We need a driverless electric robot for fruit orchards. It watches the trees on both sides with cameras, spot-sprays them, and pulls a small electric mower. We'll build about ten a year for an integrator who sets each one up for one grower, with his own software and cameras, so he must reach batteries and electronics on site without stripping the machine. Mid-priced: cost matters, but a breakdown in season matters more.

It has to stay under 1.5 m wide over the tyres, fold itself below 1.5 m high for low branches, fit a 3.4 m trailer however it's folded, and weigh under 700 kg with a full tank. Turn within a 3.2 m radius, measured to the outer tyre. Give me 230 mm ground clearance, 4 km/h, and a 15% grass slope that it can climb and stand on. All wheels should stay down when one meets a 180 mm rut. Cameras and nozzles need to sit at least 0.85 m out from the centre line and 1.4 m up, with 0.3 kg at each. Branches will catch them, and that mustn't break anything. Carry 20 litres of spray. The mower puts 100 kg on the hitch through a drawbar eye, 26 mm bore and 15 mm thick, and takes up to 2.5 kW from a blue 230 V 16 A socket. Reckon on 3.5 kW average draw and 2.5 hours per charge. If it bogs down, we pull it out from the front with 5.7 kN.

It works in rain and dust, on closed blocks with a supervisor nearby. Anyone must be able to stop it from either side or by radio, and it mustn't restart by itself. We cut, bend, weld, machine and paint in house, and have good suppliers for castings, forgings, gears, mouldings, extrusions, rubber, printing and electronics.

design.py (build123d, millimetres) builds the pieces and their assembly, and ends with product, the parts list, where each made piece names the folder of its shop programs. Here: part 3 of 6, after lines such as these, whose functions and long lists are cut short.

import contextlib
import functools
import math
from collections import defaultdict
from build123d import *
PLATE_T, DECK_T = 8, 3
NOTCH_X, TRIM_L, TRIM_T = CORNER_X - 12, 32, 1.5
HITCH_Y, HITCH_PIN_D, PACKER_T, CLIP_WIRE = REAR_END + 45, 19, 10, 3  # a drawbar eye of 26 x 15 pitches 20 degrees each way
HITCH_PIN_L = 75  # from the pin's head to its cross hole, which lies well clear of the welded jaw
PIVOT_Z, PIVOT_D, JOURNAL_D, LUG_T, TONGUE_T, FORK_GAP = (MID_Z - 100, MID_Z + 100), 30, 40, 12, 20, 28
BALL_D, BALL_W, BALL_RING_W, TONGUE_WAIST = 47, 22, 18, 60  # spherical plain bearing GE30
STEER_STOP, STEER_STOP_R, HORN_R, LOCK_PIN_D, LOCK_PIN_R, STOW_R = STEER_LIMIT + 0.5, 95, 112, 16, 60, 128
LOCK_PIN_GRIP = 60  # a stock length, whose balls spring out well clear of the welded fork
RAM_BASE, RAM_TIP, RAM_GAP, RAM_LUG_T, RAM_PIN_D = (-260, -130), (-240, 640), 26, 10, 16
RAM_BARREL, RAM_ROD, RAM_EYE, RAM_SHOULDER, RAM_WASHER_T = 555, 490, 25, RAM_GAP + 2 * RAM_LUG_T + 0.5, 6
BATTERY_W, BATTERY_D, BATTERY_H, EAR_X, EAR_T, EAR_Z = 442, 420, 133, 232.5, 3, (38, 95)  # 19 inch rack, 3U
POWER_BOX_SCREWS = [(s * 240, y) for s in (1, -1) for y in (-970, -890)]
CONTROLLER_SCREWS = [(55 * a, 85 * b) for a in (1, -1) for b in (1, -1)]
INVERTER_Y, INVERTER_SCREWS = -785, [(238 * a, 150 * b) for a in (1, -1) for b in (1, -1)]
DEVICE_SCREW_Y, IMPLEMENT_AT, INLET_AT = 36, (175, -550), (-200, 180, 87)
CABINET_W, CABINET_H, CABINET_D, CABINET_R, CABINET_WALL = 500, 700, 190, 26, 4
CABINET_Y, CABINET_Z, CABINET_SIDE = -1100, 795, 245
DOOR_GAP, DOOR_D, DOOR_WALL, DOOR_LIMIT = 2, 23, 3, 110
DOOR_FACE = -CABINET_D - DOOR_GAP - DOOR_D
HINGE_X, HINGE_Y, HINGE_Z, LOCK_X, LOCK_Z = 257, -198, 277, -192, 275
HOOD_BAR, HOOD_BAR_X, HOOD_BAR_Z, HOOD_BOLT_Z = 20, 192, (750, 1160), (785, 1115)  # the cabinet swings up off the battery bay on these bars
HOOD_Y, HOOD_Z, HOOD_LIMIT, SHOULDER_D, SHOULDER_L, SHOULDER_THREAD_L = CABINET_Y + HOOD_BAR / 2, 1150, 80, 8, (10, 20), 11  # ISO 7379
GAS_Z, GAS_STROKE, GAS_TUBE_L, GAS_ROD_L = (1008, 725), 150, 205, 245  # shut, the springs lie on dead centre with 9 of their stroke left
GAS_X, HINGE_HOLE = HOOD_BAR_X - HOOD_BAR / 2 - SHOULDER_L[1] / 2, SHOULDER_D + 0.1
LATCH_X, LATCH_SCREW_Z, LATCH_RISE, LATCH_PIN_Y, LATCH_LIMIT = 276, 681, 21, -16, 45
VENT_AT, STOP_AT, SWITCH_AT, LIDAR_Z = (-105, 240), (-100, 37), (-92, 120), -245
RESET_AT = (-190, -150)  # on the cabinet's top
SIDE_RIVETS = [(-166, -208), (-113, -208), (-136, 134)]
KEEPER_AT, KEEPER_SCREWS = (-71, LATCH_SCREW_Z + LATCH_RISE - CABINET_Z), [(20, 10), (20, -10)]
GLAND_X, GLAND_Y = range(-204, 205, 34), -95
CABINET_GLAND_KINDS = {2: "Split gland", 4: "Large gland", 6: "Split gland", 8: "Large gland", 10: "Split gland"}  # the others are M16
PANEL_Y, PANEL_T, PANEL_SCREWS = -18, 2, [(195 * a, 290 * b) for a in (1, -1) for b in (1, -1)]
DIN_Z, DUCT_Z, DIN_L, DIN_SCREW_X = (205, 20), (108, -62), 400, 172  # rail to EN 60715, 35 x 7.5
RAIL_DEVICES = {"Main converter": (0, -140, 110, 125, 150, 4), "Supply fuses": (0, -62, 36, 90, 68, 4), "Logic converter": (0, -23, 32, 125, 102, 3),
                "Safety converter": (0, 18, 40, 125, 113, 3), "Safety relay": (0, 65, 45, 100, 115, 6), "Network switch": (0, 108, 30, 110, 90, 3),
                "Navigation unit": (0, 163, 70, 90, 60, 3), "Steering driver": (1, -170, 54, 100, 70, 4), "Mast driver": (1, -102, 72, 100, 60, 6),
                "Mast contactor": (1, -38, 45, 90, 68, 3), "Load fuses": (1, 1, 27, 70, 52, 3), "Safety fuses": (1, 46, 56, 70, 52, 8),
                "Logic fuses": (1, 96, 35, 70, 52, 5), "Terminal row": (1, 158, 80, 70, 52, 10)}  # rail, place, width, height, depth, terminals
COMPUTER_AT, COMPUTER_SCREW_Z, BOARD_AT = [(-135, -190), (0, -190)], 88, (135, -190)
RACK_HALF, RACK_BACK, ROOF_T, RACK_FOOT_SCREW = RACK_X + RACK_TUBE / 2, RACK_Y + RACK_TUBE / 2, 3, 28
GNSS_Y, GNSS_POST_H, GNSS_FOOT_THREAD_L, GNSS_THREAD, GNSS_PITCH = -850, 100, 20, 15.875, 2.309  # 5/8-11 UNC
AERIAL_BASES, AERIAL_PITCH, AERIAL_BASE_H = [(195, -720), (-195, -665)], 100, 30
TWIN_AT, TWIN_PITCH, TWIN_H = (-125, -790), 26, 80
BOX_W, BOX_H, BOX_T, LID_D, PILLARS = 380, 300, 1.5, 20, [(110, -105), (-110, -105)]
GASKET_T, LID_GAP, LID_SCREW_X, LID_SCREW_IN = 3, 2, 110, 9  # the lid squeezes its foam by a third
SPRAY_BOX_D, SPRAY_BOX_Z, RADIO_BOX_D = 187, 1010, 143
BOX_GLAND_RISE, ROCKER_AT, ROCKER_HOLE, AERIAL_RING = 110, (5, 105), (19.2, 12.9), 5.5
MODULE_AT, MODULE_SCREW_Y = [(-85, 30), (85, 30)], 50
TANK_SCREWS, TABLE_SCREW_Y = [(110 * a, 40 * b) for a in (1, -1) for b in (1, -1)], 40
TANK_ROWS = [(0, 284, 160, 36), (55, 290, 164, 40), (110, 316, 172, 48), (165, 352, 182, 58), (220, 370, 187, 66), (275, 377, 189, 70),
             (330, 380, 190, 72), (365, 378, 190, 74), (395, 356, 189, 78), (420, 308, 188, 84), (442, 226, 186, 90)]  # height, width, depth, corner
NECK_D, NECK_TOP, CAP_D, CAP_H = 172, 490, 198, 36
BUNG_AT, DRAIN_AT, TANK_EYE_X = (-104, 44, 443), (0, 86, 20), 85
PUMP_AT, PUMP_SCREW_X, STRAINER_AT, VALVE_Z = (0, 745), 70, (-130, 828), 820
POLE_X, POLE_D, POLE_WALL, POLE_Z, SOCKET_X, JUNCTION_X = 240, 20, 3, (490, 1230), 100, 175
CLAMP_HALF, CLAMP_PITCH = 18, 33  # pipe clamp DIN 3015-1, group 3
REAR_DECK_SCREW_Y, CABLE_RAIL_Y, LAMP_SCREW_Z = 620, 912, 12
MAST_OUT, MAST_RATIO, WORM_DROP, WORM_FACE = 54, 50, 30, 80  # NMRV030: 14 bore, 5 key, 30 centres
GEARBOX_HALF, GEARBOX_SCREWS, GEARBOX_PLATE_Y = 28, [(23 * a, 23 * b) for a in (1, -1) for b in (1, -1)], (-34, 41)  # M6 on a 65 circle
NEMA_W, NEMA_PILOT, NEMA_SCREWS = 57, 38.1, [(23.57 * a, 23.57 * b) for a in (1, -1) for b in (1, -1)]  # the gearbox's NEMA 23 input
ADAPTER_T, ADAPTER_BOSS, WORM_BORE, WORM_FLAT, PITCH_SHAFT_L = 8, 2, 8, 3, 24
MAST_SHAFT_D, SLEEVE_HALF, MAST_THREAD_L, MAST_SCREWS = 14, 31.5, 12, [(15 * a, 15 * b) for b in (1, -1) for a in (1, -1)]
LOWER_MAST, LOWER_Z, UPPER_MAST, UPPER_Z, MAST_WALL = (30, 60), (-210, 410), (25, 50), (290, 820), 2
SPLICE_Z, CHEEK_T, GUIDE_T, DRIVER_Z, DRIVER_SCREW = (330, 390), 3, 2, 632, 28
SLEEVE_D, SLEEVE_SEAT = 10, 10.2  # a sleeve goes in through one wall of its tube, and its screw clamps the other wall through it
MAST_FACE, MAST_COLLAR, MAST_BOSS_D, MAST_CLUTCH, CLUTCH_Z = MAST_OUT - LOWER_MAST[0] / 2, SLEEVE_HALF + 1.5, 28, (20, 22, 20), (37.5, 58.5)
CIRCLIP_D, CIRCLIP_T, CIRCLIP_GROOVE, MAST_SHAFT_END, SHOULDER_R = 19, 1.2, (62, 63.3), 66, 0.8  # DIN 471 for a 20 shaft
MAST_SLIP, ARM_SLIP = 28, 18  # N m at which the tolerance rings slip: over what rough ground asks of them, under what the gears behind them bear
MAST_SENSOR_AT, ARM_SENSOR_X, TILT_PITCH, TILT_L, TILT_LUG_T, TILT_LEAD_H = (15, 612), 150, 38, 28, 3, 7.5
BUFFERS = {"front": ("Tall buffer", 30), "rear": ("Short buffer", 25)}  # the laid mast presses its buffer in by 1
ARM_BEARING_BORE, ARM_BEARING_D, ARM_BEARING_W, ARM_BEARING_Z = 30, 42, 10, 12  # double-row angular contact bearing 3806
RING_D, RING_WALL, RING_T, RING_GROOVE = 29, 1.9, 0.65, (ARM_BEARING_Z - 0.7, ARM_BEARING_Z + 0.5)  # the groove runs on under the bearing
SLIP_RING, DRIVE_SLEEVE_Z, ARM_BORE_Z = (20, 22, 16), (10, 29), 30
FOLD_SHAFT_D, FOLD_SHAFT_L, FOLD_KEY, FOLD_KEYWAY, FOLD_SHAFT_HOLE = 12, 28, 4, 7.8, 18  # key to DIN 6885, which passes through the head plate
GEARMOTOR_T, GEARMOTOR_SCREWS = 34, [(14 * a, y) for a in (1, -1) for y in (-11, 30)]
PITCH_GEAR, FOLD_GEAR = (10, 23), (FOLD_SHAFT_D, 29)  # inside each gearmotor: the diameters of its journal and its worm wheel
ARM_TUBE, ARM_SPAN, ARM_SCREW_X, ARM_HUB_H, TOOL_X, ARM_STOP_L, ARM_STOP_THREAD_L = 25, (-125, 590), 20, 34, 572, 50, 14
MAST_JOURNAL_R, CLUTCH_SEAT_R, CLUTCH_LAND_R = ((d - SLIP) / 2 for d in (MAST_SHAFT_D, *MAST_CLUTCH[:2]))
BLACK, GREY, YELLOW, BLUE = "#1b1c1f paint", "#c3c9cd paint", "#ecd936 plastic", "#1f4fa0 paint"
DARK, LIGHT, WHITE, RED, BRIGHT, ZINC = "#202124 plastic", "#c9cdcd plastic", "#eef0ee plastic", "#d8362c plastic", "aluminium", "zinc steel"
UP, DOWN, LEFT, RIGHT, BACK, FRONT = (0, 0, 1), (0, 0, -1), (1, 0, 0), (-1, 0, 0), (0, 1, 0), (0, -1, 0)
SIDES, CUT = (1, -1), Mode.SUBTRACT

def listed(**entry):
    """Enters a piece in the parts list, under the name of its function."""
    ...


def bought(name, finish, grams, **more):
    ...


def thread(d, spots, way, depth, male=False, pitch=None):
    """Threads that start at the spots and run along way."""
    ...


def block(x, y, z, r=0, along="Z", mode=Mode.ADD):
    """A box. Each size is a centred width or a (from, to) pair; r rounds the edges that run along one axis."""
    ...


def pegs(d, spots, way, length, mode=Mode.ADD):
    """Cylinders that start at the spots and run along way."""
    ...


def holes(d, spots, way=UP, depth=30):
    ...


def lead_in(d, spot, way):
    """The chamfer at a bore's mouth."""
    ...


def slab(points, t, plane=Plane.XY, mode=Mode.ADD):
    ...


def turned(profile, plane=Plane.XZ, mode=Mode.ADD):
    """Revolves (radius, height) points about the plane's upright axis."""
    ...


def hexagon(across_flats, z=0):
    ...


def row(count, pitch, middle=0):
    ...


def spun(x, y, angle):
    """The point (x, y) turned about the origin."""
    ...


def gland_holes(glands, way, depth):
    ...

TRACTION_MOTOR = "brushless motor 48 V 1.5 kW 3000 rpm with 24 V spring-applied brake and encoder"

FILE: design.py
@bought(TRACTION_MOTOR, DARK, 120)
def make_motor_encoder():
    with BuildPart() as encoder:
        turned([(4.1, 179), (26, 179), (26, 195), (23, 198), (0, 198), (0, 191), (4.1, 191)])
    return encoder.part


@bought("sealed brushless motor controller 48 V 120 A, CAN", "#2f3236 paint", 1700)
def make_motor_controller():
    with BuildPart() as unit:
        block(126, 186, (0, 8), r=8)
        block(96, 150, (8, 48), r=8)
        pegs(12, [(x, -55, 48) for x in row(5, 18)], UP, 8)
        block(44, (40, 62), (48, 60), r=3)
        holes(6.6, CONTROLLER_SCREWS, UP, 8)
    return unit.part


# Bought: centre joint

BALL_BEARING = "spherical plain bearing GE30 ES-2RS"


@bought(BALL_BEARING, "steel", 70)
def make_pivot_ball():
    with BuildPart() as ring:
        Sphere(20.3)
        block(50, 50, BALL_W, mode=Mode.INTERSECT)
        holes(PIVOT_D, [(0, 0, -15)])
    return ring.part


@bought(BALL_BEARING, "steel", 90)
def make_pivot_ring():
    with BuildPart() as ring:
        Cylinder(BALL_D / 2, BALL_RING_W)
        Sphere(20.33, mode=CUT)
    return ring.part


RAM = "ball screw actuator 48 V 500 W with brake and end switches, 6 kN at 45 mm/s, 310 stroke, PTFE-lined bushes in its eyes"


@bought(RAM, "#2a2a2e paint", 5200)
def make_ram_barrel():
    with BuildPart() as barrel:
        block(40, (-20, 72), RAM_EYE, r=19)
        block(76, (70, 210), (-38, 116), r=14, along="Y")
        block(80, (92, 100), (-40, 118), r=15, along="Y")
        pegs(66, [(0, 210, 76)], BACK, 165)
        pegs(58, [(0, 210, 0)], BACK, RAM_BARREL - 210)
        holes(RAM_PIN_D, [(0, 0, -15)])
        holes(32.1, [(0, 100, 0)], BACK, RAM_BARREL)
    return barrel.part


@bought(RAM, "stainless steel", 1300)
def make_ram_rod():
    with BuildPart() as rod:
        pegs(32, [(0, -32, 0)], FRONT, RAM_ROD - 32)
        block(30, (-33, 18), RAM_EYE)
        fillet(rod.edges().filter_by(Axis.Z).group_by(Axis.Y)[-1], 14)
        holes(RAM_PIN_D, [(0, 0, -15)])
    return rod.part


@bought("ball lock pin 16 x 60", "stainless steel", 150)
def make_lock_pin():  # stowed in the yoke; through fork and tongue it locks the frames straight
    r, grip = LOCK_PIN_D / 2, LOCK_PIN_GRIP
    with BuildPart() as pin:
        turned([(0, -grip - 9), (r - 1, -grip - 9), (r, -grip - 8), (r, 0), (11, 0), (11, 4), (7, 8), (7, 20), (11, 22), (11, 26), (4, 26), (4, 30), (0, 30)])
    return pin.part


@bought("thick washer DIN 7349 13 x 30 x 6", ZINC, 27)
def make_thick_washer():
    return ring(13, 30, RAM_WASHER_T)


@bought("wedge-locking washer pair M20", ZINC, 9)
def make_wedge_washer():
    return ring(21.4, 30.7, 3.4)


@bought("absolute Hall angle sensor, 5 V", DARK, 30, threads=thread(4, [(12 * s, 0, 0) for s in SIDES], DOWN, 9))
def make_angle_sensor():
    with BuildPart() as sensor:
        pegs(36, [(0, 0)], DOWN, 15)
        holes(4, [(12 * s, 0) for s in SIDES], DOWN, 9)
    return sensor.part

@bought("sensor magnet on an M6 stud", "steel", 9, threads=thread(6, [(0, 0, 0)], DOWN, 8, True))
def make_sensor_magnet():
    with BuildPart() as magnet:
        extrude(hexagon(13), 6)
        pegs(6, [(0, 0)], DOWN, 8)
    return magnet.part


@bought("grease nipple M6", ZINC, 4, threads=thread(6, [(0, 0, 0)], DOWN, 6, True))
def make_grease_nipple():
    with BuildPart() as nipple:
        extrude(hexagon(8), 4)
        turned([(0, -6), (3, -6), (3, 5), (2, 8), (3.2, 10), (2, 13), (0, 13)])
    return nipple.part


# Bought: supply

@bought("sealed LiFePO4 rack battery 51.2 V 100 Ah, 100 A and 200 A peak, with management unit and thermistors", BLACK, 45000)
def make_battery():
    with BuildPart() as battery:
        block(BATTERY_W, (0, BATTERY_D), (0, BATTERY_H))
        block(482, (0, EAR_T), (0, BATTERY_H))
        for s in SIDES:
            block((s * 205, s * 213), (-28, 0), (22, 111), r=3)
            block((s * 204, s * 214), (-20, 0), (30, 103), mode=CUT)
        block((120, 190), (-16, 0), (40, 90), r=4, along="Y")
        holes(7, [(s * EAR_X, 0, z) for s in SIDES for z in EAR_Z], BACK, EAR_T)
    return battery.part


@bought("sealed DC distribution unit 48 V: 250 A fuse and isolator; unswitched fused ways of 40 and 80 A; "
        "precharge and two contactors with mirror contacts to two fused ways of 100 A", BLACK, 3800)
def make_power_box():
    with BuildPart() as unit:
        block(440, (-1030, -860), (-72, 0), r=4)
        block(504, (-985, -875), (-3, 0), r=5)
        holes(6.6, POWER_BOX_SCREWS, DOWN, 3)
        pegs(40, [(-110, -1030, -36)], FRONT, 8)
        block((-135, -85), (-1050, -1038), (-42, -30), r=2)
        block((130, 190), (-1046, -1030), (-56, -20), r=4, along="Y")
    return unit.part


INVERTER = "IP65 inverter and charger 48 V to 230 V 3 kW, with 16 A RCBO, enable input, and a charging inlet whose plug opens two break contacts"


@bought(INVERTER, BLACK, 11000)
def make_inverter():
    with BuildPart() as unit:
        block(400, 410, (0, 120), r=6)
        block(496, 390, (0, 3), r=5)
        holes(6.6, INVERTER_SCREWS, UP, 3)
        for z in row(6, 14, 60):
            block(300, (-205, -202), (z - 3, z + 3), mode=CUT)
    return unit.part


@bought(INVERTER, "#e4e7e8 paint", 1200)
def make_inverter_lid():
    with BuildPart() as lid:
        block(404, 414, (120, 140), r=8)
        chamfer(lid.edges().group_by(Axis.Z)[-1], 4)
        block(280, 300, (140, 146), r=12)
    return lid.part


@bought(INVERTER, RED, 60)
def make_charging_inlet():
    with BuildPart() as inlet:
        turned([(0, 0), (19, 0), (19, 3), (16, 3), (16, 11), (18, 11), (18, 15, 2), (0, 15)])
        block(14, (15, 23), (0, 14), r=3, along="X")  # the lid's hinge
    return inlet.part


@bought("self-adhesive rubber edge trim for 3 mm sheet", "black rubber", 2, material="rubber EPDM")
def make_edge_trim():
    with BuildPart() as trim:
        block((-7, TRIM_T), TRIM_L, (-TRIM_T, DECK_T + TRIM_T), r=1, along="Y")
        block((-7, 0), TRIM_L, (0, DECK_T), mode=CUT)
    return trim.part


def device(w, length, height):
    """A small housing on two screw lugs, inside BuildPart."""
    block(w, length, (0, height), r=3)
    block(14, 2 * DEVICE_SCREW_Y + 11, (0, 3), r=5)
    holes(4.5, [(0, s * DEVICE_SCREW_Y) for s in SIDES], UP, 3)


def breaker():
    with BuildPart() as unit:
        device(38, 60, 52)
        block(38, 36, (52, 66), r=2)
        block(20, 8, (66, 76), r=2)
    return unit.part


@bought("sealed DC breaker 60 V 40 A, surface mounted", WHITE, 240)
def make_cabinet_breaker():
    return breaker()


@bought("sealed DC breaker 60 V 80 A, surface mounted", WHITE, 240)
def make_inverter_breaker():
    return breaker()


@bought("ring terminal M6, 6 mm2, with serrated face", ZINC, 3)
def make_earth_lug():
    with BuildPart() as lug:
        pegs(12, [(0, 0)], UP, 1)
        block(6, (0, 22), (0, 1))
        pegs(6, [(0, 12, 3.5)], BACK, 10)
        holes(6.4, [(0, 0)])
    return lug.part


@bought("sealed force-guided relay EN 61810-3, 24 V DC 6 A, 24 V coil with diode, one make and one break contact", "#2a66c4 plastic", 70)
def make_brake_relay():  # two in series feed the brakes
    with BuildPart() as unit:
        device(20, 58, 46)
    return unit.part


@bought("sealed two-pole contactor 230 V 25 A, 24 V coil, with mirror contact", "#7d8790 plastic", 210)
def make_implement_contactor():
    with BuildPart() as unit:
        device(38, 60, 56)
    return unit.part


@bought("sealed blade fuse box, 6 way 30 A", DARK, 130)
def make_fuse_box():
    with BuildPart() as unit:
        device(40, 60, 28)
        block(32, 52, (28, 34), r=4)
    return unit.part


LATCH = "rubber hood latch with T handle, on its steel anchor"


@bought(LATCH, BLACK, 40, material="steel")
def make_latch_anchor():
    with BuildPart() as anchor:
        block(24, (-4, 0), (-8, LATCH_RISE + 14), r=3, along="Y")
        for s in SIDES:
            block(20, (LATCH_PIN_Y - 10, -1), (LATCH_RISE + s * 10.2, LATCH_RISE + s * 14), r=4)
        pegs(5, [(0, LATCH_PIN_Y, LATCH_RISE - 12)], UP, 24)
        holes(6.6, [(0, 0, 0)], FRONT, 4)
    return anchor.part


@bought(LATCH, "#26272a rubber", 60, material="rubber EPDM")
def make_hood_latch():
    with BuildPart() as latch:
        block(20, (-52, LATCH_PIN_Y + 10), 20, r=9.5)
        turned([(0, 45), (9.5, 50), (7, 90), (7, 95), (10, 98), (10, 101), (7, 106), (7, 130), (0, 130)], Plane((0, 0, 0), x_dir=LEFT, z_dir=DOWN))
        block(16, (-142, -126), 60, r=7.5, along="X")
        holes(5.2, [(0, LATCH_PIN_Y, -10)])
    return latch.part


GAS_SPRING = "gas spring 6/15, 350 N, 150 stroke, 424 extended, with bushed 8 mm eyes"


def gas_length(angle):
    upper, lower = (HOOD_Z - z for z in GAS_Z)
    return math.sqrt(upper**2 + lower**2 - 2 * upper * lower * math.cos(math.radians(angle)))


def gas_eye():
    width = SHOULDER_L[1] - 0.4
    pegs(15, [(-width / 2, 0, 0)], LEFT, width)
    holes(HINGE_HOLE, [(-width / 2, 0, 0)], LEFT)


@bought(GAS_SPRING, BLACK, 120, material="steel")
def make_gas_tube():
    crown = gas_length(HOOD_LIMIT) - GAS_ROD_L
    piston, floor = crown + 6, crown - GAS_STROKE
    with BuildPart() as barrel:
        turned([(0, 0), (4, 0), (4, -14), (7.5, -16), (7.5, -GAS_TUBE_L), (3.05, -GAS_TUBE_L), (3.05, -piston), (6.5, -piston), (6.5, -floor), (0, -floor)])
        gas_eye()
    return barrel.part


@bought(GAS_SPRING, "chrome", 65, material="steel")
def make_gas_rod():
    with BuildPart() as rod:
        turned([(0, 0), (3, 0), (3, GAS_ROD_L - 6), (6.45, GAS_ROD_L - 6), (6.45, GAS_ROD_L), (0, GAS_ROD_L)])
        gas_eye()
    return rod.part


def shoulder_screw(length):
    with BuildPart() as screw:
        turned([(0, -SHOULDER_THREAD_L), (3, -SHOULDER_THREAD_L), (3, 0), (SHOULDER_D / 2, 0), (SHOULDER_D / 2, length), (6.5, length), (6.5, length + 5.5),
            (0, length + 5.5)])
        extrude(hexagon(4, length + 5.5), -3.3, mode=CUT)
    return screw.part


SHOULDER_THREAD = thread(6, [(0, 0, 0)], DOWN, SHOULDER_THREAD_L, True)


@bought("shoulder screw ISO 7379 8 x 10, M6", "stainless steel", 11, threads=SHOULDER_THREAD)
def make_hinge_screw():
    return shoulder_screw(SHOULDER_L[0])


@bought("shoulder screw ISO 7379 8 x 20, M6", "stainless steel", 15, threads=SHOULDER_THREAD)
def make_spring_screw():
    return shoulder_screw(SHOULDER_L[1])


@bought("forked keeper for a rubber hood latch", BLACK, 40)
def make_latch_keeper():
    reach = LATCH_X - CABINET_SIDE
    with BuildPart() as keeper:
        block((0, 30), 34, (0, 3))
        block((0, 3), 34, (0, reach + 12), r=4, along="X")
        block((0, 3), 15, (reach - 7.5, reach + 30), r=7, along="X", mode=CUT)
        holes(4.5, KEEPER_SCREWS)
    return keeper.part


# Bought: cabinet

ENCLOSURE_DOOR = "door of the IP65 enclosure 500 x 700, with seal and lift-off hinges"
PANEL_BOSSES = [(x, PANEL_Y, z) for x, z in PANEL_SCREWS]
VENT_SCREWS, STOP_SCREW = [(47, 50), (-47, 50), (0, -71)], 22
CABINET_GLANDS = [(CABINET_GLAND_KINDS.get(k, "Gland M16"), (x, GLAND_Y, CABINET_H / 2)) for k, x in enumerate(GLAND_X)]
LEAF_H = 34


@bought("IP65 polyester enclosure 500 x 700 x 215, cut for its fittings", LIGHT, 8200, material="PBT-GF30", threads=thread(6, PANEL_BOSSES, BACK, 12))
def make_cabinet():
    wall, top = CABINET_WALL, CABINET_H / 2
    stop = Vector(spun(-5, -14, DOOR_LIMIT)) + Vector(spun(3, 0, DOOR_LIMIT)) + Vector(HINGE_X, HINGE_Y)
    with BuildPart() as cabinet:
        block(CABINET_W, (-CABINET_D, 0), CABINET_H, r=CABINET_R, along="Y")
        fillet(cabinet.edges().group_by(Axis.Y)[-1], 8)
        for s in SIDES:
            block((s * CABINET_SIDE, s * CABINET_W), (14 - CABINET_D, 5), CABINET_H - 64, mode=CUT)
        block(2 * (CABINET_SIDE - wall), (wall - CABINET_D, -wall), CABINET_H - 2 * wall, r=CABINET_R - wall, along="Y", mode=CUT)
        block(CABINET_W - 36, (-CABINET_D, -wall), CABINET_H - 36, r=12, along="Y", mode=CUT)
        pegs(18, PANEL_BOSSES, BACK, -PANEL_Y - wall)
        holes(6, PANEL_BOSSES, BACK, 12)
        holes(6.6, [(s * HOOD_BAR_X, 0, z - CABINET_Z) for s in SIDES for z in HOOD_BOLT_Z], FRONT, wall)
        gland_holes(CABINET_GLANDS, DOWN, wall)
        holes(22.5, [(-CABINET_SIDE, *SWITCH_AT)], LEFT, wall)
        holes(22.5, [(*RESET_AT, top)], DOWN, wall)
        pegs(8, [(CABINET_SIDE, y, z) for y, z in SIDE_RIVETS], LEFT, 1.5)
        for s in SIDES:
            x, inward = s * CABINET_SIDE, (-s, 0, 0)
            block((x, x - s * wall), (VENT_AT[0] - 33, VENT_AT[0] + 33), (VENT_AT[1] - 50, VENT_AT[1] + 50), mode=CUT)
            holes(4.5, [(x, VENT_AT[0] + a, VENT_AT[1] + b) for a, b in VENT_SCREWS], inward, wall)
            for z in (HINGE_Z, -HINGE_Z):  # pads for hinges on either hand
                block((x - s, s * CABINET_W / 2), (2 - CABINET_D, 28 - CABINET_D), (z - 23, z + 23), r=4, along="X")
            holes(4.5, [(x, KEEPER_AT[0] + a, KEEPER_AT[1] + b) for a, b in KEEPER_SCREWS], inward, wall)
            holes(4.5, [(x, STOP_AT[0] + v * STOP_SCREW, STOP_AT[1] + v * STOP_SCREW) for v in SIDES], inward, wall)
            holes(10, [(x, *STOP_AT)], inward, wall)
            block((16 - CABINET_W / 2, LOCK_X - 28), (-CABINET_D, wall - CABINET_D), (s * LOCK_Z - 10, s * LOCK_Z + 10))  # keeper
            seat = s * HINGE_Z - LEAF_H / 2
            slab([(CABINET_SIDE - 1, -165), (CABINET_SIDE - 1, 1 - CABINET_D), (251, 1 - CABINET_D), (251, -199), (256, -203.5), (276, -197.5, 2),
                (274, -190)], 12, Plane.XY.offset(seat - 12))
            pegs(6, [(HINGE_X, HINGE_Y, seat), (stop.X, stop.Y, seat)], UP, 20)
    return cabinet.part


@bought(ENCLOSURE_DOOR, LIGHT, 2600, material="PBT-GF30")
def make_door():
    back = -CABINET_D - DOOR_GAP
    with BuildPart() as door:
        block(CABINET_W, (DOOR_FACE, back), CABINET_H, r=CABINET_R, along="Y")
        fillet(door.edges().group_by(Axis.Y)[0], 8)
        block(CABINET_W - 32, (DOOR_FACE + DOOR_WALL, back), CABINET_H - 32, r=12, along="Y", mode=CUT)
        block(CABINET_W - 40, (DOOR_FACE, DOOR_FACE + 1), CABINET_H - 40, r=12, along="Y", mode=CUT)
        block(CABINET_W - 48, (DOOR_FACE, DOOR_FACE + 1), CABINET_H - 48, r=9, along="Y")
        block(204, (DOOR_FACE, DOOR_FACE + 1.2), (246, 310), r=10, along="Y", mode=CUT)
        holes(66, [(LOCK_X + 4, DOOR_FACE, 0)], BACK, 1.2)
        holes(19.2, [(LOCK_X, DOOR_FACE, s * LOCK_Z) for s in SIDES], BACK, DOOR_WALL)
        holes(4, [(32 * s, DOOR_FACE, LIDAR_Z) for s in SIDES], BACK, DOOR_WALL)
        holes(9, [(0, DOOR_FACE, LIDAR_Z - 18)], BACK, DOOR_WALL)
    return door.part


@bought(ENCLOSURE_DOOR, "#3a3d42 rubber", 90, material="foam")
def make_door_seal():
    span = (-CABINET_D - DOOR_GAP, 0.8 - CABINET_D)
    with BuildPart() as seal:
        block(CABINET_W - 6, span, CABINET_H - 6, r=CABINET_R - 3, along="Y")
        block(CABINET_W - 28, span, CABINET_H - 28, r=14, along="Y", mode=CUT)
    return seal.part


@bought(ENCLOSURE_DOOR, "#2c2f35 plastic", 30)
def make_hinge_leaf():
    x, y = CABINET_W / 2 - HINGE_X, DOOR_FACE - HINGE_Y
    with BuildPart() as leaf:
        slab([(x - 46, y), (x - 46, y - 3), (x + 2, y - 3, 4), (x + 2, 0), (x, 0), (x, y)], LEAF_H, Plane.XY.offset(-LEAF_H / 2))
        pegs(13, [(0, 0, -LEAF_H / 2)], UP, LEAF_H)
        holes(6.2, [(0, 0, -LEAF_H / 2)], UP, 24)
    return leaf.part


@bought(ENCLOSURE_DOOR, "#3b3e44 paint", 45)
def make_door_lock():
    reach = DOOR_D + DOOR_GAP + CABINET_WALL
    with BuildPart() as lock:
        turned([(0, -1), (5, -1), (5, -3), (12, -3), (14, 0), (9.5, 0), (9.5, DOOR_WALL + 0.1), (13, DOOR_WALL + 0.1), (13, 8), (9, 8), (9, reach + 3),
            (0, reach + 3)])
        slab([(-5, reach), (5, reach), (9, reach + 2), (9, reach + 3), (-9, reach + 3), (-9, reach + 2)], 38,
            Plane.YZ.offset(-38))  # the cam, with a ramp on each edge
        block(3, 8, (-3, -1))
    return lock.part


@bought("sealing grommet for a 9 hole and a 4 lead", "black rubber", 1, material="rubber EPDM")
def make_grommet():
    with BuildPart() as grommet:
        turned([(2, -DOOR_WALL - 2), (4.5, -DOOR_WALL - 2), (5.6, -DOOR_WALL), (5, -DOOR_WALL), (5, 0), (7, 0), (7, 2), (2, 2)])
    return grommet.part


def grille(depth):
    """Inside BuildPart: a louvred face on a duct that reaches through the wall. Its filter mat is."""
    block(86, 132, (0, 6), r=3)
    block(65, 99, (-depth, 0))
    block(61, 95, (-depth, 2), mode=CUT)
    with Locations((0, 0, 4)), GridLocations(24, 8.5, 3, 12):
        Box(21, 5, 4, mode=CUT)
    pegs(10, VENT_SCREWS[:2], UP, 3)
    block(12, (-77, -60), (0, 3), r=5.5)
    holes(4.5, VENT_SCREWS, UP, 6)
    holes(8.4, [(x, y, 3) for x, y in VENT_SCREWS], UP, 3)


@bought("filter fan 24 V 3 W, 30 m3/h inward, with grille 85 x 130", DARK, 170)
def make_cabinet_vent():  # its air carries the cabinet's 120 W across to the outlet, at a rise of 12 K
    with BuildPart() as vent:
        grille(26)
        block(65, 99, (-26, -12))
        holes(58, [(0, 0, -26)], UP, 14)
        pegs(26, [(0, 0, -26)], UP, 13)
        with PolarLocations(21, 7):
            with Locations((0, 0, -19)):
                Box(20, 14, 1.5, rotation=(35, 0, 0))
    return vent.part


@bought("exhaust filter with grille 85 x 130", DARK, 70)
def make_cabinet_outlet():
    with BuildPart() as outlet:
        grille(10)
    return outlet.part


STOP_STATION = "emergency stop station, two break contacts"


@bought(STOP_STATION, "#3d4045 plastic", 70, threads=thread(4, [(v * STOP_SCREW, v * STOP_SCREW, 0) for v in SIDES] + [(-v * STOP_SCREW, v * STOP_SCREW,
    0) for v in SIDES], UP, 9))
def make_stop_base():
    with BuildPart() as base:
        block(68, 68, (0, 24), r=7)
        holes(4, [(a * STOP_SCREW, b * STOP_SCREW) for a in SIDES for b in SIDES], UP, 9)
    return base.part


@bought(STOP_STATION, WHITE, 50)
def make_stop_cover():
    with BuildPart() as cover:
        block(68, 68, (24, 54), r=7)
        fillet(cover.edges().group_by(Axis.Z)[-1], 3)
        holes(7, [(26 * a, 26 * b, 54) for a in SIDES for b in SIDES], DOWN, 5)
    return cover.part


@bought(STOP_STATION, RED, 25)
def make_stop_button():
    with BuildPart() as button:
        turned([(0, 54), (14, 54), (14, 68), (20, 70), (20, 82, 4), (0, 85)])
    return button.part


@bought("rotary switch 22 mm, 10 A", DARK, 45, threads=thread(22, [(0, 0, 0)], DOWN, 10, True, 1.5))
def make_rotary_switch():
    with BuildPart() as switch:
        turned([(0, -36), (10, -36), (10, -10), (11, -10), (11, 0), (15, 0), (14, 8), (0, 8)])
        block(8, 36, (8, 22), r=3)
    return switch.part


@bought("flush push button 22 mm, 24 V, one make contact", "#2a66c4 plastic", 30, threads=thread(22, [(0, 0, 0)], DOWN, 10, True, 1.5))
def make_reset_button():
    with BuildPart() as button:
        turned([(0, -30), (10, -30), (10, -10), (11, -10), (11, 0), (15, 0), (14, 6), (11, 6), (11, 5), (0, 5)])
    return button.part


@bought("scanning lidar 12 V 3 W", "#17171a plastic", 130, threads=thread(3, [(18 * s, 0, 0) for s in SIDES], UP, 6))
def make_lidar():
    with BuildPart() as lidar:
        block(54, 54, (0, 26), r=6)
        turned([(0, 26), (24, 26), (21, 58, 3), (0, 58)])
        holes(3, [(18 * s, 0) for s in SIDES], UP, 6)
    return lidar.part


@bought("DIN rail 35 x 7.5, 400 long", ZINC, 135)
def make_din_rail():
    with BuildPart() as rail:
        slab([(-17.5, 7.5), (-17.5, 6.5), (-13.5, 6.5), (-13.5, 0), (13.5, 0), (13.5, 6.5), (17.5, 6.5), (17.5, 7.5), (12.5, 7.5), (12.5, 1), (-12.5, 1),
            (-12.5, 7.5)], DIN_L, Plane.YZ.offset(-DIN_L / 2))
        holes(4.5, [(s * DIN_SCREW_X, 0) for s in SIDES])
    return rail.part


@bought("slotted wire duct 30 x 40, 400 long", "#8e959b plastic", 120, material="PVC")
def make_wire_duct():
    with BuildPart() as duct:
        block(DIN_L, 30, (0, 40))
        block(DIN_L, 27, (1.5, 40), mode=CUT)
        for x in row(13, 30):
            block((x - 5, x + 5), 30, (10, 40), mode=CUT)
        holes(4.5, [(s * DIN_SCREW_X, 0) for s in SIDES])
    return duct.part


def rail_device(name):
    """A housing whose sprung clips snap over the rail's lips, with a terminal strip at top and bottom."""
    w, h, depth, ways = RAIL_DEVICES[name][2:]
    with BuildPart() as unit:
        block(w, h, (4.5, depth))
        block(w, 35, (6.5, 7.5), mode=CUT)
        block(w, 33.8, (4.5, 6.5), mode=CUT)
        for s in SIDES:
            block(w, (s * (h / 2 - 14), s * h / 2), (depth - 14, depth), mode=CUT)
            block(w, (s * 19.5, s * 21), (4.5, 24), mode=CUT)
            holes(3.5, [(x, s * (h / 2 - 7), depth - 14) for x in row(ways, w / ways)], DOWN, 3)
    return unit.part


@bought("DIN converter 48 V to 24 V 960 W", "aluminium", 2400)
def make_main_converter():
    return rail_device("Main converter")


@bought("DIN converter 48 V to 12 V 120 W", "aluminium", 510)
def make_logic_converter():
    return rail_device("Logic converter")


@bought("DIN converter 48 V to 24 V 240 W", "aluminium", 700)
def make_safety_converter():
    return rail_device("Safety converter")


@bought("DIN contactor for 24 V DC 63 A, 24 V coil, with mirror contact", "#7d8790 plastic", 380)
def make_mast_contactor():
    return rail_device("Mast contactor")


@bought("two-channel safety relay 24 V with monitored reset, eight 6 A contacts and a signal contact", "#e6c61e plastic", 330)
def make_safety_relay():
    return rail_device("Safety relay")


@bought("DIN Ethernet switch, 5 ports with PoE, 12 V", "#33414a paint", 250)
def make_network_switch():
    return rail_device("Network switch")


@bought("satellite receiver with inertial sensor and compass, 12 V", "#b3362e paint", 220)
def make_navigation_unit():
    return rail_device("Navigation unit")


@bought("DIN steering driver 48 V 20 A, CAN, with safe torque off", "#33414a paint", 260)
def make_steering_driver():
    return rail_device("Steering driver")


@bought("DIN driver for four DC motors, 24 V 4 x 5 A, CAN, with separate logic supply", "#33414a paint", 200)
def make_mast_driver():
    return rail_device("Mast driver")


@bought("DIN fuse block 60 V DC: one feed to ways of 25, 16, 4 and 8 A", DARK, 160)
def make_supply_fuses():
    return rail_device("Supply fuses")


@bought("DIN fuse block 24 V: one feed to ways of 20 and 25 A", DARK, 70)
def make_load_fuses():
    return rail_device("Load fuses")


@bought("DIN fuse block 24 V: one feed to seven ways of 4 A", DARK, 110)
def make_safety_fuses():
    return rail_device("Safety fuses")


@bought("DIN fuse block 12 V: one feed to four ways of 4 A", DARK, 80)
def make_logic_fuses():
    return rail_device("Logic fuses")


@bought("DIN feed-through terminal blocks, 10 two-pole ways 32 A", "#7d8790 plastic", 180)
def make_terminal_row():
    return rail_device("Terminal row")


@bought("fanless computer 12 V 30 W", "#3c4046 paint", 1100)
def make_computer():
    with BuildPart() as unit:
        block(118, 160, (0, 46), r=4)
        block(60, 190, (0, 3), r=5)
        for x in row(11, 10):
            block((x - 1.5, x + 1.5), 160, (46, 58))
        holes(4.5, [(0, s * COMPUTER_SCREW_Z) for s in SIDES], UP, 3)
    return unit.part


@bought("self-adhesive foam gasket 6 x 3", "#3a3d42 rubber", 8, material="foam")
def make_lid_gasket():
    with BuildPart() as gasket:
        block(BOX_W, BOX_H, (-GASKET_T, 0))
        block(BOX_W - 12, BOX_H - 12, (-GASKET_T, 0), mode=CUT)
    return gasket.part


def pillar_threads(depth):
    return thread(5, [(0, 0, 0)], UP, 14) + thread(5, [(0, 0, depth + LID_GAP - BOX_T)], DOWN, 14)


def pillar(depth):
    with BuildPart() as spacer:
        extrude(hexagon(10), depth + LID_GAP - BOX_T)
        holes(5, [(0, 0)], UP, 14)
        holes(5, [(0, 0, depth + LID_GAP - BOX_T)], DOWN, 14)
    return spacer.part


@bought("hexagon spacer M5, female", BRIGHT, 42, threads=pillar_threads(SPRAY_BOX_D))
def make_long_pillar():
    return pillar(SPRAY_BOX_D)


@bought("hexagon spacer M5, female, short", BRIGHT, 32, threads=pillar_threads(RADIO_BOX_D))
def make_short_pillar():
    return pillar(RADIO_BOX_D)


MODULE_THREADS = thread(4, [(0, s * MODULE_SCREW_Y, 0) for s in SIDES], UP, 10)


def module(w, h, depth):
    with BuildPart() as unit:
        block(w, h, (0, depth), r=5)
        block(w - 30, (-h / 2 - 8, -h / 2), (8, 22))
        holes(4, [(0, s * MODULE_SCREW_Y) for s in SIDES], UP, 10)
    return unit.part


@bought("4G and WLAN router, PoE", "#33414a paint", 450, threads=MODULE_THREADS)
def make_router():
    return module(110, 130, 44)


@bought("radio stop receiver 24 V, two channels", "#e6c61e plastic", 350, threads=MODULE_THREADS)
def make_radio_stop():
    return module(90, 130, 55)


@bought("driver for four DC motors, 24 V 4 x 5 A, CAN, with separate logic supply", "#33414a paint", 260, threads=MODULE_THREADS)
def make_rear_mast_driver():
    return module(100, 120, 36)


FAN_SCREWS = [(32 * a, 32 * b, 0) for a in SIDES for b in SIDES]


@bought("filter fan 24 V 2 W with finger guard", DARK, 80, threads=thread(3, FAN_SCREWS, UP, 8))
def make_box_fan():
    with BuildPart() as fan:
        block(74, 74, (0, 20), r=5)
        holes(62, [(0, 0)])
        pegs(26, [(0, 0)], UP, 18)
        with PolarLocations(21, 7):
            with Locations((0, 0, 8)):
                Box(22, 16, 1.5, rotation=(35, 0, 0))
        holes(3, FAN_SCREWS, UP, 8)
    return fan.part


@bought("panel switch 22 mm with square bezel, 10 A", "#3b3e44 plastic", 40, threads=thread(22, [(0, 0, 0)], DOWN, 12, True, 1.5))
def make_box_switch():
    with BuildPart() as switch:
        block(46, 46, (0, 5), r=4)
        block(26, 30, (5, 18), r=4)
        turned([(0, -30), (10, -30), (10, -12), (11, -12), (11, 0), (0, 0)])
    return switch.part


@bought("ring nut M22 x 1.5", DARK, 4, threads=thread(22, [(0, 0, 0)], UP, 5, pitch=1.5))
def make_ring_nut():
    with BuildPart() as nut:
        extrude(hexagon(27), 5)
        holes(22, [(0, 0)])
    return nut.part


@bought("gland lock nut M16 x 1.5", "#b9bcbf plastic", 2, threads=thread(16, [(0, 0, 0)], UP, 4, pitch=1.5))
def make_gland_nut():
    with BuildPart() as nut:
        extrude(hexagon(22), 4)
        holes(16, [(0, 0)])
    return nut.part


@bought("gland lock nut M25 x 1.5", "#b9bcbf plastic", 4, threads=thread(25, [(0, 0, 0)], UP, 4, pitch=1.5))
def make_large_gland_nut():
    with BuildPart() as nut:
        extrude(hexagon(30), 4)
        holes(25, [(0, 0)])
    return nut.part


def large_gland(d, spots):
    with BuildPart() as gland:
        extrude(hexagon(29), 4)
        turned([(0, -9), (12.5, -9), (12.5, 0), (12, 0), (12, 6), (15.5, 6), (15.5, 21), (11.5, 28), (0, 28)])
        holes(d, lifted(spots, -9), UP, 37)
    return gland.part


GLAND_THREAD, AERIAL_SPOTS = thread(25, [(0, 0, 0)], DOWN, 9, True, 1.5), [spun(AERIAL_RING, 0, 60 * k) for k in range(6)]


@bought("cable gland M25 x 1.5, for one lead of 9 to 17", "#b9bcbf plastic", 20, threads=GLAND_THREAD)
def make_large_gland():
    return large_gland(17, [(0, 0)])


@bought("cable gland M25 x 1.5 that passes a plug, with a split insert for one lead of 5", "#b9bcbf plastic", 24, threads=GLAND_THREAD)
def make_split_gland():
    return large_gland(5, [(0, 0)])


@bought("cable gland M25 x 1.5, with a slit insert for six leads of 3", "#b9bcbf plastic", 24, threads=GLAND_THREAD)
def make_aerial_gland():
    return large_gland(3, AERIAL_SPOTS)


@listed(bought="SWITCH rocker", finish=DARK)
def make_rocker_switch():
    with BuildPart() as switch:
        block(21, 15, (0, 2))
        block(19, 12.7, (-11, 0))
        slab([(-8.3, 2), (8.3, 2), (8.3, 5.1), (0, 3.1), (-8.3, 3.1)], 10, Plane.XZ.offset(-5))
        for s in SIDES:
            block((s * 3.1, s * 3.9), 4.8, (-17.1, -11))
    return switch.part


@bought("survey GNSS antenna, 5/8-11", WHITE, 420, threads=thread(GNSS_THREAD, [(0, 0, 4)], UP, 16, pitch=GNSS_PITCH))
def make_satellite_antenna():
    with BuildPart() as antenna:
        turned([(GNSS_THREAD / 2, 0), (22, 0), (26, 14, 8), (72, 32), (77, 34, 2), (77, 44, 5), (48, 62, 60), (0, 65), (0, 20), (GNSS_THREAD / 2, 20)])
    return antenna.part


def aerial(length):
    with BuildPart() as whip:
        turned([(3, 0), (6, 0), (6, 18), (4.5, 24), (3, length, 2), (0, length), (0, 14), (3, 14)])
        holes(6, [(0, 0)], UP, 14)
    return whip.part


def feed_through(height):
    """Its hexagon bears under the roof and takes the lead; the aerial screws onto its other end."""
    with BuildPart() as stud:
        extrude(hexagon(10), 6)
        pegs(6, [(0, 0)], DOWN, height + ROOF_T + 12)
    return stud.part


@bought("coaxial feed-through M6 x 45", "brass", 11, threads=thread(6, [(0, 0, -AERIAL_BASE_H)], DOWN, ROOF_T + 12, True))
def make_short_feed_through():
    return feed_through(AERIAL_BASE_H)


@bought("coaxial feed-through M6 x 95", "brass", 20, threads=thread(6, [(0, 0, -TWIN_H)], DOWN, ROOF_T + 12, True))
def make_long_feed_through():
    return feed_through(TWIN_H)


@bought("stub aerial with coaxial M6 foot", DARK, 12, threads=thread(6, [(0, 0, 0)], UP, 14))
def make_stub_aerial():
    return aerial(52)


@bought("whip aerial with coaxial M6 foot", DARK, 20, threads=thread(6, [(0, 0, 0)], UP, 14))
def make_whip_aerial():
    return aerial(135)


# Bought: sprayer and tail

TANK = "sprayer tank 20 litres with vented screw cap, suction sieve and 10 mm push-in outlet"


@bought(TANK, "#ecefe9 plastic", 1900, material="HDPE", threads=thread(6, [(x, y, 0) for x, y in TANK_SCREWS], UP, 12))
def make_tank():
    def skin(wall):
        sections = []
        for z, w, d, r in TANK_ROWS:
            with BuildSketch(Plane.XY.offset(z + wall * (z == 0) - wall * (z > 380))) as section:
                RectangleRounded(w - 2 * wall, d - 2 * wall, r - wall)
            sections.append(section.sketch.face())
        return sections
    with BuildPart() as tank:
        loft(skin(0))
        pegs(NECK_D, [(0, 0, TANK_ROWS[-1][0])], UP, NECK_TOP - TANK_ROWS[-1][0])
        pegs(44, [BUNG_AT], DOWN, 35)
        block(70, (70, DRAIN_AT[1]), (0, 40), r=6, along="Y")
        loft(skin(3), mode=CUT)
        holes(NECK_D - 6, [(0, 0, NECK_TOP)], DOWN, 60)
        slab([(68, 52), (80.5, 52), (85.5, 122), (73, 122)], 186, Plane.YZ.offset(-93))  # the hollow in its back
        slab([(72, 60), (95, 60), (95, 114), (76, 114)], 170, Plane.YZ.offset(-85), CUT)
        block((-10, 103), (84, 92), (231, 249))
        block((-7, 100), (87, 100), (234, 246), r=5, along="Y", mode=CUT)  # the strap's slot
        for d, floor, z in ((12, 90, 325), (22, 76, 24)):  # dimples under the shoulders, and eyes in the foot
            spots = [(s * TANK_EYE_X, floor, z) for s in SIDES]
            pegs(d + 6, [(x, y - 3, z) for x, y, z in spots], BACK, 6)
            holes(d, spots, BACK)
        pegs(18, [(x, y, 2) for x, y in TANK_SCREWS], UP, 14)
        holes(6, TANK_SCREWS, UP, 12)
        pegs(16, [(0, -35, 0)], DOWN, 22)
        holes(8, [(0, -35, 4)], DOWN, 26)
    return tank.part


@bought(TANK, "#e2483c plastic", 140, material="PP")
def make_tank_cap():
    with BuildPart() as cap:
        turned([(0, 0), (NECK_D / 2, 0), (NECK_D / 2, 5 - CAP_H), (CAP_D / 2 - 3, 5 - CAP_H), (CAP_D / 2 - 5, 5, 4), (0, 5)])
        with PolarLocations(CAP_D / 2 - 5, 12):
            with Locations((0, 0, 4 - CAP_H / 2)):
                Box(10, 9, CAP_H - 2)
        block(130, 34, (5, 20), r=12)
        holes(2, [(0, 40)])
    return cap.part


@bought(TANK, "#33343a plastic", 50, material="PP")
def make_tank_panel():  # it fills the hollow in the tank's back
    with BuildPart() as panel:
        slab([(72, 60), (78, 60), (82, 114), (76, 114)], 169, Plane.YZ.offset(-84.5))
        chamfer(panel.edges().filter_by(Axis.Y).group_by(Axis.Z)[0], 16)
    return panel.part


@bought(TANK, DARK, 15, material="PP")
def make_tank_bung():
    with BuildPart() as bung:
        turned([(0, 0), (25, 0), (25, 12, 2), (0, 12)])
    return bung.part


@bought(TANK, RED, 4, material="PP")
def make_drain_plug():
    with BuildPart() as plug:
        block(30, (0, 5), 14, r=4, along="Y")
    return plug.part


@bought("diaphragm pump 24 V 55 W, 5 L/min, 7 bar, with pressure switch and 10 mm push-in ports", "#4a2226 paint", 900)
def make_spray_pump():
    with BuildPart() as pump:
        block(160, (-36, 45), (0, 5), r=6)
        pegs(58, [(-20, 0, 33)], LEFT, 105)
        block((-75, -20), 62, (5, 66), r=10, along="X")
        pegs(16, [(-50, -46, 42)], BACK, 92)
        holes(5.5, [(s * PUMP_SCREW_X, 38) for s in SIDES], UP, 5)
    return pump.part


@bought("line strainer 50 mesh with regulator, push-in ports 10 mm in and 2 x 6 mm out", "#2a66c4 plastic", 110)
def make_strainer():
    with BuildPart() as unit:
        device(36, 44, 30)
        pegs(36, [(0, 0, 30)], UP, 40)
        pegs(16, [(0, 0, 18)], LEFT, 34)
        pegs(11, [(0, 7 * s, 18) for s in SIDES], RIGHT, 34)
    return unit.part


@bought("solenoid valve 24 V 5 W, 7 bar, for 6 mm tube", WHITE, 150)
def make_spray_valve():
    with BuildPart() as valve:
        device(30, 56, 34)
        pegs(26, [(0, 0, 34)], UP, 30)
        pegs(11, [(-28, 0, 18)], LEFT, 56)
    return valve.part


@bought("triple nozzle body with brass cone nozzles", "#26282d plastic", 110, threads=thread(6, [(0, 0, 0)], UP, 13))
def make_nozzle():
    with BuildPart() as nozzle:
        block(24, 22, (0, 22), r=3)
        turned([(0, -50), (4, -50), (5, -34), (13, -30), (17, -18), (17, -4), (12, 0), (12, 14), (19, 14), (19, 44, 4), (0, 44)],
            Plane((0, 0, 34), x_dir=BACK, z_dir=DOWN))
        for k in range(3):
            y, z = spun(0, 1, 120 * k)
            pegs(20, [(30, 12 * y, 34 + 12 * z)], (0, y, z), 22)
        pegs(14, [(44, 0, 34)], LEFT, 12)
        holes(6, [(0, 0)], UP, 13)
    return nozzle.part


@bought("half of a pipe clamp DIN 3015-1, 20 bore", DARK, 16, material="PP")
def make_pole_clamp():
    with BuildPart() as half:
        block(48, 30, (0.4, CLAMP_HALF), r=4)
        holes(POLE_D, [(0, -15, 0)], BACK)
        holes(6.6, [(x, 0) for x in row(2, CLAMP_PITCH)])
    return half.part


LAMP, LAMP_AT, LAMP_WAY = "work lamp 24 V 20 W with red lens, on a swivel arm", (0, 105, -95), Vector(0.25, 0.85, -0.46)
DISH_AT, DISH_WAY = (0, 78, -8), Vector(-0.1, 0.62, 0.78)
POLE_SOCKET_THREAD = thread(6, [(0, -15, -LAMP_SCREW_Z)], BACK, 5)


def pole_socket():
    pegs(30, [(0, 0, -30)], UP, 60)
    holes(POLE_D + 0.2, [(0, 0, 0)], DOWN, 30)
    holes(6, [(0, -15, -LAMP_SCREW_Z)], BACK, 6)


@bought(LAMP, BLACK, 750, threads=POLE_SOCKET_THREAD)
def make_lamp():
    with BuildPart() as lamp:
        pole_socket()
        slab([(12, 32), (26, 32), (118, -72), (90, -92), (12, -6)], 22, Plane.YZ.offset(-11))
        slab([(32, 4), (86, -60), (80, -66), (28, -4)], 22, Plane.YZ.offset(-11), CUT)
        with Locations(Plane(LAMP_AT, z_dir=LAMP_WAY)):
            Cone(30, 52, 44)
        with Locations(Plane(Vector(LAMP_AT) + LAMP_WAY.normalized() * 44, z_dir=LAMP_WAY)):
            Cylinder(52, 44)
            with PolarLocations(53, 16):
                Box(8, 5, 44)
    return lamp.part


@bought(LAMP, "#b01830 plastic", 60)
def make_lamp_lens():
    with BuildPart() as lens:
        turned([(0, 66), (45, 66), (30, 75, 40), (0, 78)])
    return lens.part


@bought("reflector lamp 24 V 20 W, 185 dish, on a swivel", "#2b2d31 paint", 650, inside="chrome", threads=POLE_SOCKET_THREAD)
def make_reflector():
    with BuildPart() as dish:
        pole_socket()
        block(20, (12, 50), (-62, -16), r=6, along="X")
        turned([(0, -62), (22, -62), (34, -34), (70, -20, 60), (92, -4), (92, 4), (86, 4), (66, -14, 60), (0, -26)],
            Plane(DISH_AT, x_dir=DISH_WAY.cross(Vector(UP)), z_dir=DISH_WAY.cross(Vector(UP)).cross(DISH_WAY)))
    return dish.part


@bought("IEC 60309 socket 230 V 16 A with lid", "#2d6fd6 plastic", 160)
def make_implement_socket():
    with BuildPart() as socket:
        block(74, 84, (0, 6), r=6)
        block(46, 70, (6, 34), r=8)
        pegs(48, [(0, 4, 44)], (0, -0.8, 0.6), 56)
        holes(6.6, [(30 * s, 0) for s in SIDES], UP, 6)
    return socket.part


@bought("IP65 junction box 70 x 70", WHITE, 90)
def make_junction_box():
    with BuildPart() as box:
        block(72, 72, (0, 40), r=6)
        fillet(box.edges().group_by(Axis.Z)[-1], 3)
        holes(6.6, [(25 * s, 0) for s in SIDES])
        holes(12, [(25 * s, 0, 4) for s in SIDES], UP, 40)
    return box.part


@bought("hitch pin 19 x 75 with handle", ZINC, 305)
def make_hitch_pin():
    r, cross = HITCH_PIN_D / 2, -HITCH_PIN_L
    with BuildPart() as pin:
        turned([(0, cross - 14), (r - 4, cross - 14), (r, cross - 7), (r, 0), (15, 0), (15, 6), (r, 8), (r, 22, 3), (0, 22)])
        with Locations(at((0, 0, 38), BACK)):
            Torus(23, 4)
        holes(CLIP_WIRE + 0.5, [(0, -r, cross)], BACK)
    return pin.part

@bought("R-clip 3 x 70, spring steel wire", ZINC, 8, material="spring steel", flexible=True)
def make_r_clip():  # its waved leg springs round the hitch pin
    hug, wrap, wave, eye = (HITCH_PIN_D + CLIP_WIRE) / 2 - 0.2, 35, 8, 9
    with BuildPart() as clip:
        with BuildLine() as wire:
            seat = CenterArc((0, 0), hug, -wrap, 2 * wrap)
            JernArc(seat @ 0, -(seat % 0), wave, 2 * wrap)
            neck = JernArc(seat @ 1, seat % 1, wave, -2 * wrap)
            leg = Line(neck @ 1, neck @ 1 + (neck % 1) * (eye * (1 + math.cos(math.radians(wrap))) - (neck @ 1).X) / (neck % 1).X)
            loop = JernArc(leg @ 1, leg % 1, eye, 180 + wrap)
            straight = Line(loop @ 1, (0, -25))
        with BuildSketch(Plane(straight @ 1, z_dir=BACK)):
            Circle(CLIP_WIRE / 2)
        sweep(path=wire.line)
    return clip.part


# Bought: masts

WORM_GEARBOX = "worm gearbox NMRV030 50:1, self-locking, with NEMA 23 input flange and 8 mm D bore"
WORM_FLANGE, WORM_START = WORM_FACE - ADAPTER_T, ADAPTER_T + ADAPTER_BOSS + 1
WORM_FLANGE_SCREWS = [(x, WORM_FLANGE, y - WORM_DROP) for x, y in NEMA_SCREWS]


@bought(WORM_GEARBOX, BLUE, 750, threads=[t for s in SIDES for t in thread(6, [(s * GEARBOX_HALF, y, z) for y, z in GEARBOX_SCREWS], (-s, 0, 0),
    11)] + thread(4, WORM_FLANGE_SCREWS, FRONT, 8))
def make_worm_case():
    with BuildPart() as case:
        block(2 * GEARBOX_HALF, 80, (-57, 40), r=7, along="X")
        for x in row(4, 11):
            block((x - 3, x + 3), (-40, 40), (35, 40), mode=CUT)
            block((x - 3, x + 3), (-40, -35), (-8, 40), mode=CUT)
        pegs(44, [(0, 38, -WORM_DROP)], BACK, WORM_FLANGE - 46)
        block(NEMA_W, (WORM_FLANGE - 8, WORM_FLANGE), (-WORM_DROP - NEMA_W / 2, NEMA_W / 2 - WORM_DROP), r=5, along="Y")
        holes(NEMA_PILOT, [(0, WORM_FLANGE, -WORM_DROP)], FRONT, ADAPTER_BOSS + 0.5)
        holes(25.1, [(-GEARBOX_HALF, 0, 0)], LEFT, 2 * GEARBOX_HALF)
        holes(47, [(-9.2, 0, 0)], LEFT, 18.4)
        holes(18.1, [(0, -34.2, -WORM_DROP)], BACK, WORM_FACE + 35)
        for s in SIDES:
            holes(6, [(s * GEARBOX_HALF, y, z) for y, z in GEARBOX_SCREWS], (-s, 0, 0), 11)
        holes(4, WORM_FLANGE_SCREWS, FRONT, 8)
    return case.part


@bought(WORM_GEARBOX, BRIGHT, 30)
def make_worm_cover():
    with BuildPart() as cover:
        pegs(36, [(0, -40, -WORM_DROP)], FRONT, 4)
        pegs(10, [(15 * a, -40, 15 * b - WORM_DROP) for a in SIDES for b in SIDES], FRONT, 3)
    return cover.part


@bought(WORM_GEARBOX, "bronze", 280)
def make_worm_wheel():
    with BuildPart() as wheel:
        Cylinder(12.5, 2 * SLEEVE_HALF)
        Cylinder(23, 18)
        Torus(WORM_DROP, 9.2, mode=CUT)
        Cylinder(MAST_SHAFT_D / 2, 2 * SLEEVE_HALF, mode=CUT)
        for s in SIDES:
            lead_in(MAST_SHAFT_D + 1, (0, 0, s * SLEEVE_HALF), (0, 0, -s))
        block((0, MAST_SHAFT_D / 2 + 2.3), 5, 2 * SLEEVE_HALF, mode=CUT)
    return wheel.part


@bought(WORM_GEARBOX, "steel", 160)
def make_worm():
    with BuildPart() as worm:
        pegs(18, [(0, 0, WORM_START)], UP, WORM_FACE + 34 - WORM_START)
        holes(WORM_BORE, [(0, 0)], UP, PITCH_SHAFT_L + 1)
        block(WORM_BORE, (WORM_FLAT, WORM_BORE / 2 + 1), (WORM_START, PITCH_SHAFT_L + 1))
    return worm.part


def gearmotor(journal, wheel):
    with BuildPart() as case:
        block(38, (-18, 40), (-GEARMOTOR_T, 0), r=6)
        turned([(0, 40), (19, 40), (21, 42), (21, 56), (20, 56), (20, 59), (21, 59), (21, 88), (20, 88), (20, 91), (21, 91), (21, 102), (19, 104),
            (19, 114, 3), (0, 114)], Plane((0, 0, -GEARMOTOR_T / 2)))
        holes(4.5, GEARMOTOR_SCREWS, DOWN, GEARMOTOR_T)
        holes(journal + 0.06, [(0, 0)], DOWN, 30.2)
        holes(wheel + 1, [(0, 0, -9.8)], DOWN, 12.4)
        holes(22, [(0, 0)], DOWN, 0.6)
    return case.part


def gearmotor_shaft(d, length, journal, wheel):
    """Inside BuildPart: the shaft, whose end stands out by length, and its worm wheel."""
    pegs(journal - 0.02, [(0, 0)], DOWN, 30)
    pegs(d - 0.02, [(0, 0)], UP, length)
    pegs(wheel, [(0, 0, -10)], DOWN, 12)


PITCH_MOTOR = "DC geared motor 24 V 30 W, 160 rpm, with 8 mm D shaft and Hall encoder"
FOLD_MOTOR = "DC geared motor 24 V 30 W, self-locking worm, 2.5 rpm, 8 N m and 10 peak, with steel gears that hold 24, keyed 12 mm shaft and Hall encoder"


@bought(PITCH_MOTOR, "#a3a5a6 paint", 360)
def make_pitch_motor():
    return gearmotor(*PITCH_GEAR)


@bought(PITCH_MOTOR, "steel", 45)
def make_pitch_motor_shaft():
    with BuildPart() as shaft:
        gearmotor_shaft(WORM_BORE, PITCH_SHAFT_L, *PITCH_GEAR)
        block(WORM_BORE, (WORM_FLAT, WORM_BORE), (ADAPTER_T, PITCH_SHAFT_L), mode=CUT)
    return shaft.part


@bought(FOLD_MOTOR, "#8f9192 paint", 380)
def make_fold_motor():
    return gearmotor(*FOLD_GEAR)


@bought(FOLD_MOTOR, "steel", 100)
def make_fold_motor_shaft():
    with BuildPart() as shaft:
        gearmotor_shaft(FOLD_SHAFT_D, FOLD_SHAFT_L, *FOLD_GEAR)
        block((0, FOLD_KEYWAY - 0.2), FOLD_KEY, (DRIVE_SLEEVE_Z[0] + 1, FOLD_SHAFT_L - 1))
    return shaft.part


def ring(bore, outside, width):
    with BuildPart() as part:
        pegs(outside, [(0, 0)], UP, width)
        holes(bore, [(0, 0)], UP, width)
    return part.part


ARM_BEARING = "double-row angular contact ball bearing 3806-2RS, 30 x 42 x 10"


@bought(ARM_BEARING, "steel", 16)
def make_arm_bearing_inner():
    return ring(ARM_BEARING_BORE, 35.9, ARM_BEARING_W)


@bought(ARM_BEARING, "steel", 20)
def make_arm_bearing_outer():
    return ring(36, ARM_BEARING_D, ARM_BEARING_W)


@bought("spiral retaining ring, light duty, for a 30 mm shaft, stainless", "stainless steel", 1, flexible=True)
def make_retaining_ring():
    with BuildPart() as clip:
        pegs(RING_D + 2 * RING_WALL, [(0, 0)], UP, RING_T)
        holes(RING_D, [(0, 0)])
        block((0, RING_D), 2, (0, RING_T), mode=CUT)
    return clip.part


@bought(f"tolerance ring 20 x 22 x 16, stainless, slips at {ARM_SLIP} N m within 10%", "stainless steel", 3)
def make_tolerance_ring():
    bore, outside, width = SLIP_RING
    return ring(bore - 0.04, outside + 0.04, width)


@bought(f"tolerance ring 20 x 22 x 20, stainless, slips at {MAST_SLIP} N m within 10%", "stainless steel", 4)
def make_mast_clutch():
    return ring(2 * CLUTCH_SEAT_R - 0.04, MAST_CLUTCH[1] + 0.04, MAST_CLUTCH[2])


@bought("circlip DIN 471 20 x 1.2, stainless", "stainless steel", 1.3, flexible=True)
def make_circlip():
    with BuildPart() as clip:
        pegs(23, [(-0.6, 0)], UP, CIRCLIP_T)
        block((8, 12.5), 9, (0, CIRCLIP_T), r=1.5)
        holes(CIRCLIP_D, [(0, 0)])
        block((0, CIRCLIP_D), 1.5, (0, CIRCLIP_T), mode=CUT)
    return clip.part


@bought("sealed tilt sensor 24 V, CAN, 0.2 degrees", DARK, 12)
def make_tilt_sensor():
    with BuildPart() as sensor:
        block(18, TILT_L, (0, 10), r=2)
        block(9, TILT_PITCH + 9, (0, TILT_LUG_T), r=4)
        holes(3.8, [(0, y) for y in row(2, TILT_PITCH)])
    return sensor.part


def buffer(section):
    with BuildPart() as rubber:
        pegs(25, [(0, 0)], UP, BUFFERS[section][1])
        fillet(rubber.edges().group_by(Axis.Z)[-1], 2)
        pegs(6, [(0, 0)], DOWN, 16)
    return rubber.part


@bought("rubber buffer 25 x 30 with M6 stud", "black rubber", 24, material="rubber NR", threads=thread(6, [(0, 0, 0)], DOWN, 16, True))
def make_tall_buffer():
    return buffer("front")


@bought("rubber buffer 25 x 25 with M6 stud", "black rubber", 21, material="rubber NR", threads=thread(6, [(0, 0, 0)], DOWN, 16, True))
def make_short_buffer():
    return buffer("rear")


@bought("large washer 5.3 x 20 x 1.5", "stainless steel", 3)
def make_shaft_washer():
    return ring(5.3, 20, 1.5)


@bought("spacer sleeve 6.4 x 10 x 23", BRIGHT, 3)
def make_short_sleeve():
    return ring(6.4, SLEEVE_D, ARM_TUBE - MAST_WALL)


@bought("spacer sleeve 6.4 x 10 x 28", BRIGHT, 4)
def make_middle_sleeve():
    return ring(6.4, SLEEVE_D, LOWER_MAST[0] - MAST_WALL)


@bought("spacer sleeve 5.3 x 10 x 48", BRIGHT, 7)
def make_long_sleeve():
    return ring(5.3, SLEEVE_D, UPPER_MAST[1] - MAST_WALL)


@bought("ribbed tube plug 20", DARK, 2, material="LDPE")
def make_pole_plug():
    grip = POLE_D / 2 - POLE_WALL + 0.04
    with BuildPart() as plug:
        turned([(0, 3), (POLE_D / 2, 3, 1), (POLE_D / 2, 0), (grip, 0), (grip, -10), (5.5, -10), (5.5, 0), (0, 0)])
    return plug.part


@bought("sealed terminal box, 12 ways and USB", "#2b2c30 plastic", 60, threads=thread(5, [(0, s * DRIVER_SCREW, 0) for s in SIDES], UP, 12))
def make_arm_junction():
    with BuildPart() as box:
        block(44, 86, (0, 22), r=5)
        fillet(box.edges().group_by(Axis.Z)[-1], 3)
        holes(5, [(0, s * DRIVER_SCREW) for s in SIDES], UP, 12)
    return box.part


def tube_plug(w, h):
    with BuildPart() as plug:
        block(w, h, (0, 3), r=MAST_WALL)
        block(w - 2 * MAST_WALL + 0.06, h - 2 * MAST_WALL + 0.06, (-10, 0))
        block(w - 8, h - 8, (-10, 0), mode=CUT)
    return plug.part


@bought("ribbed tube plug 50 x 25", "#4a4d52 plastic", 6, material="LDPE")
def make_mast_cap():
    return tube_plug(*UPPER_MAST)


@bought("ribbed tube plug 60 x 30", "#9da1a5 plastic", 8, material="LDPE")
def make_mast_foot():
    return tube_plug(*LOWER_MAST)
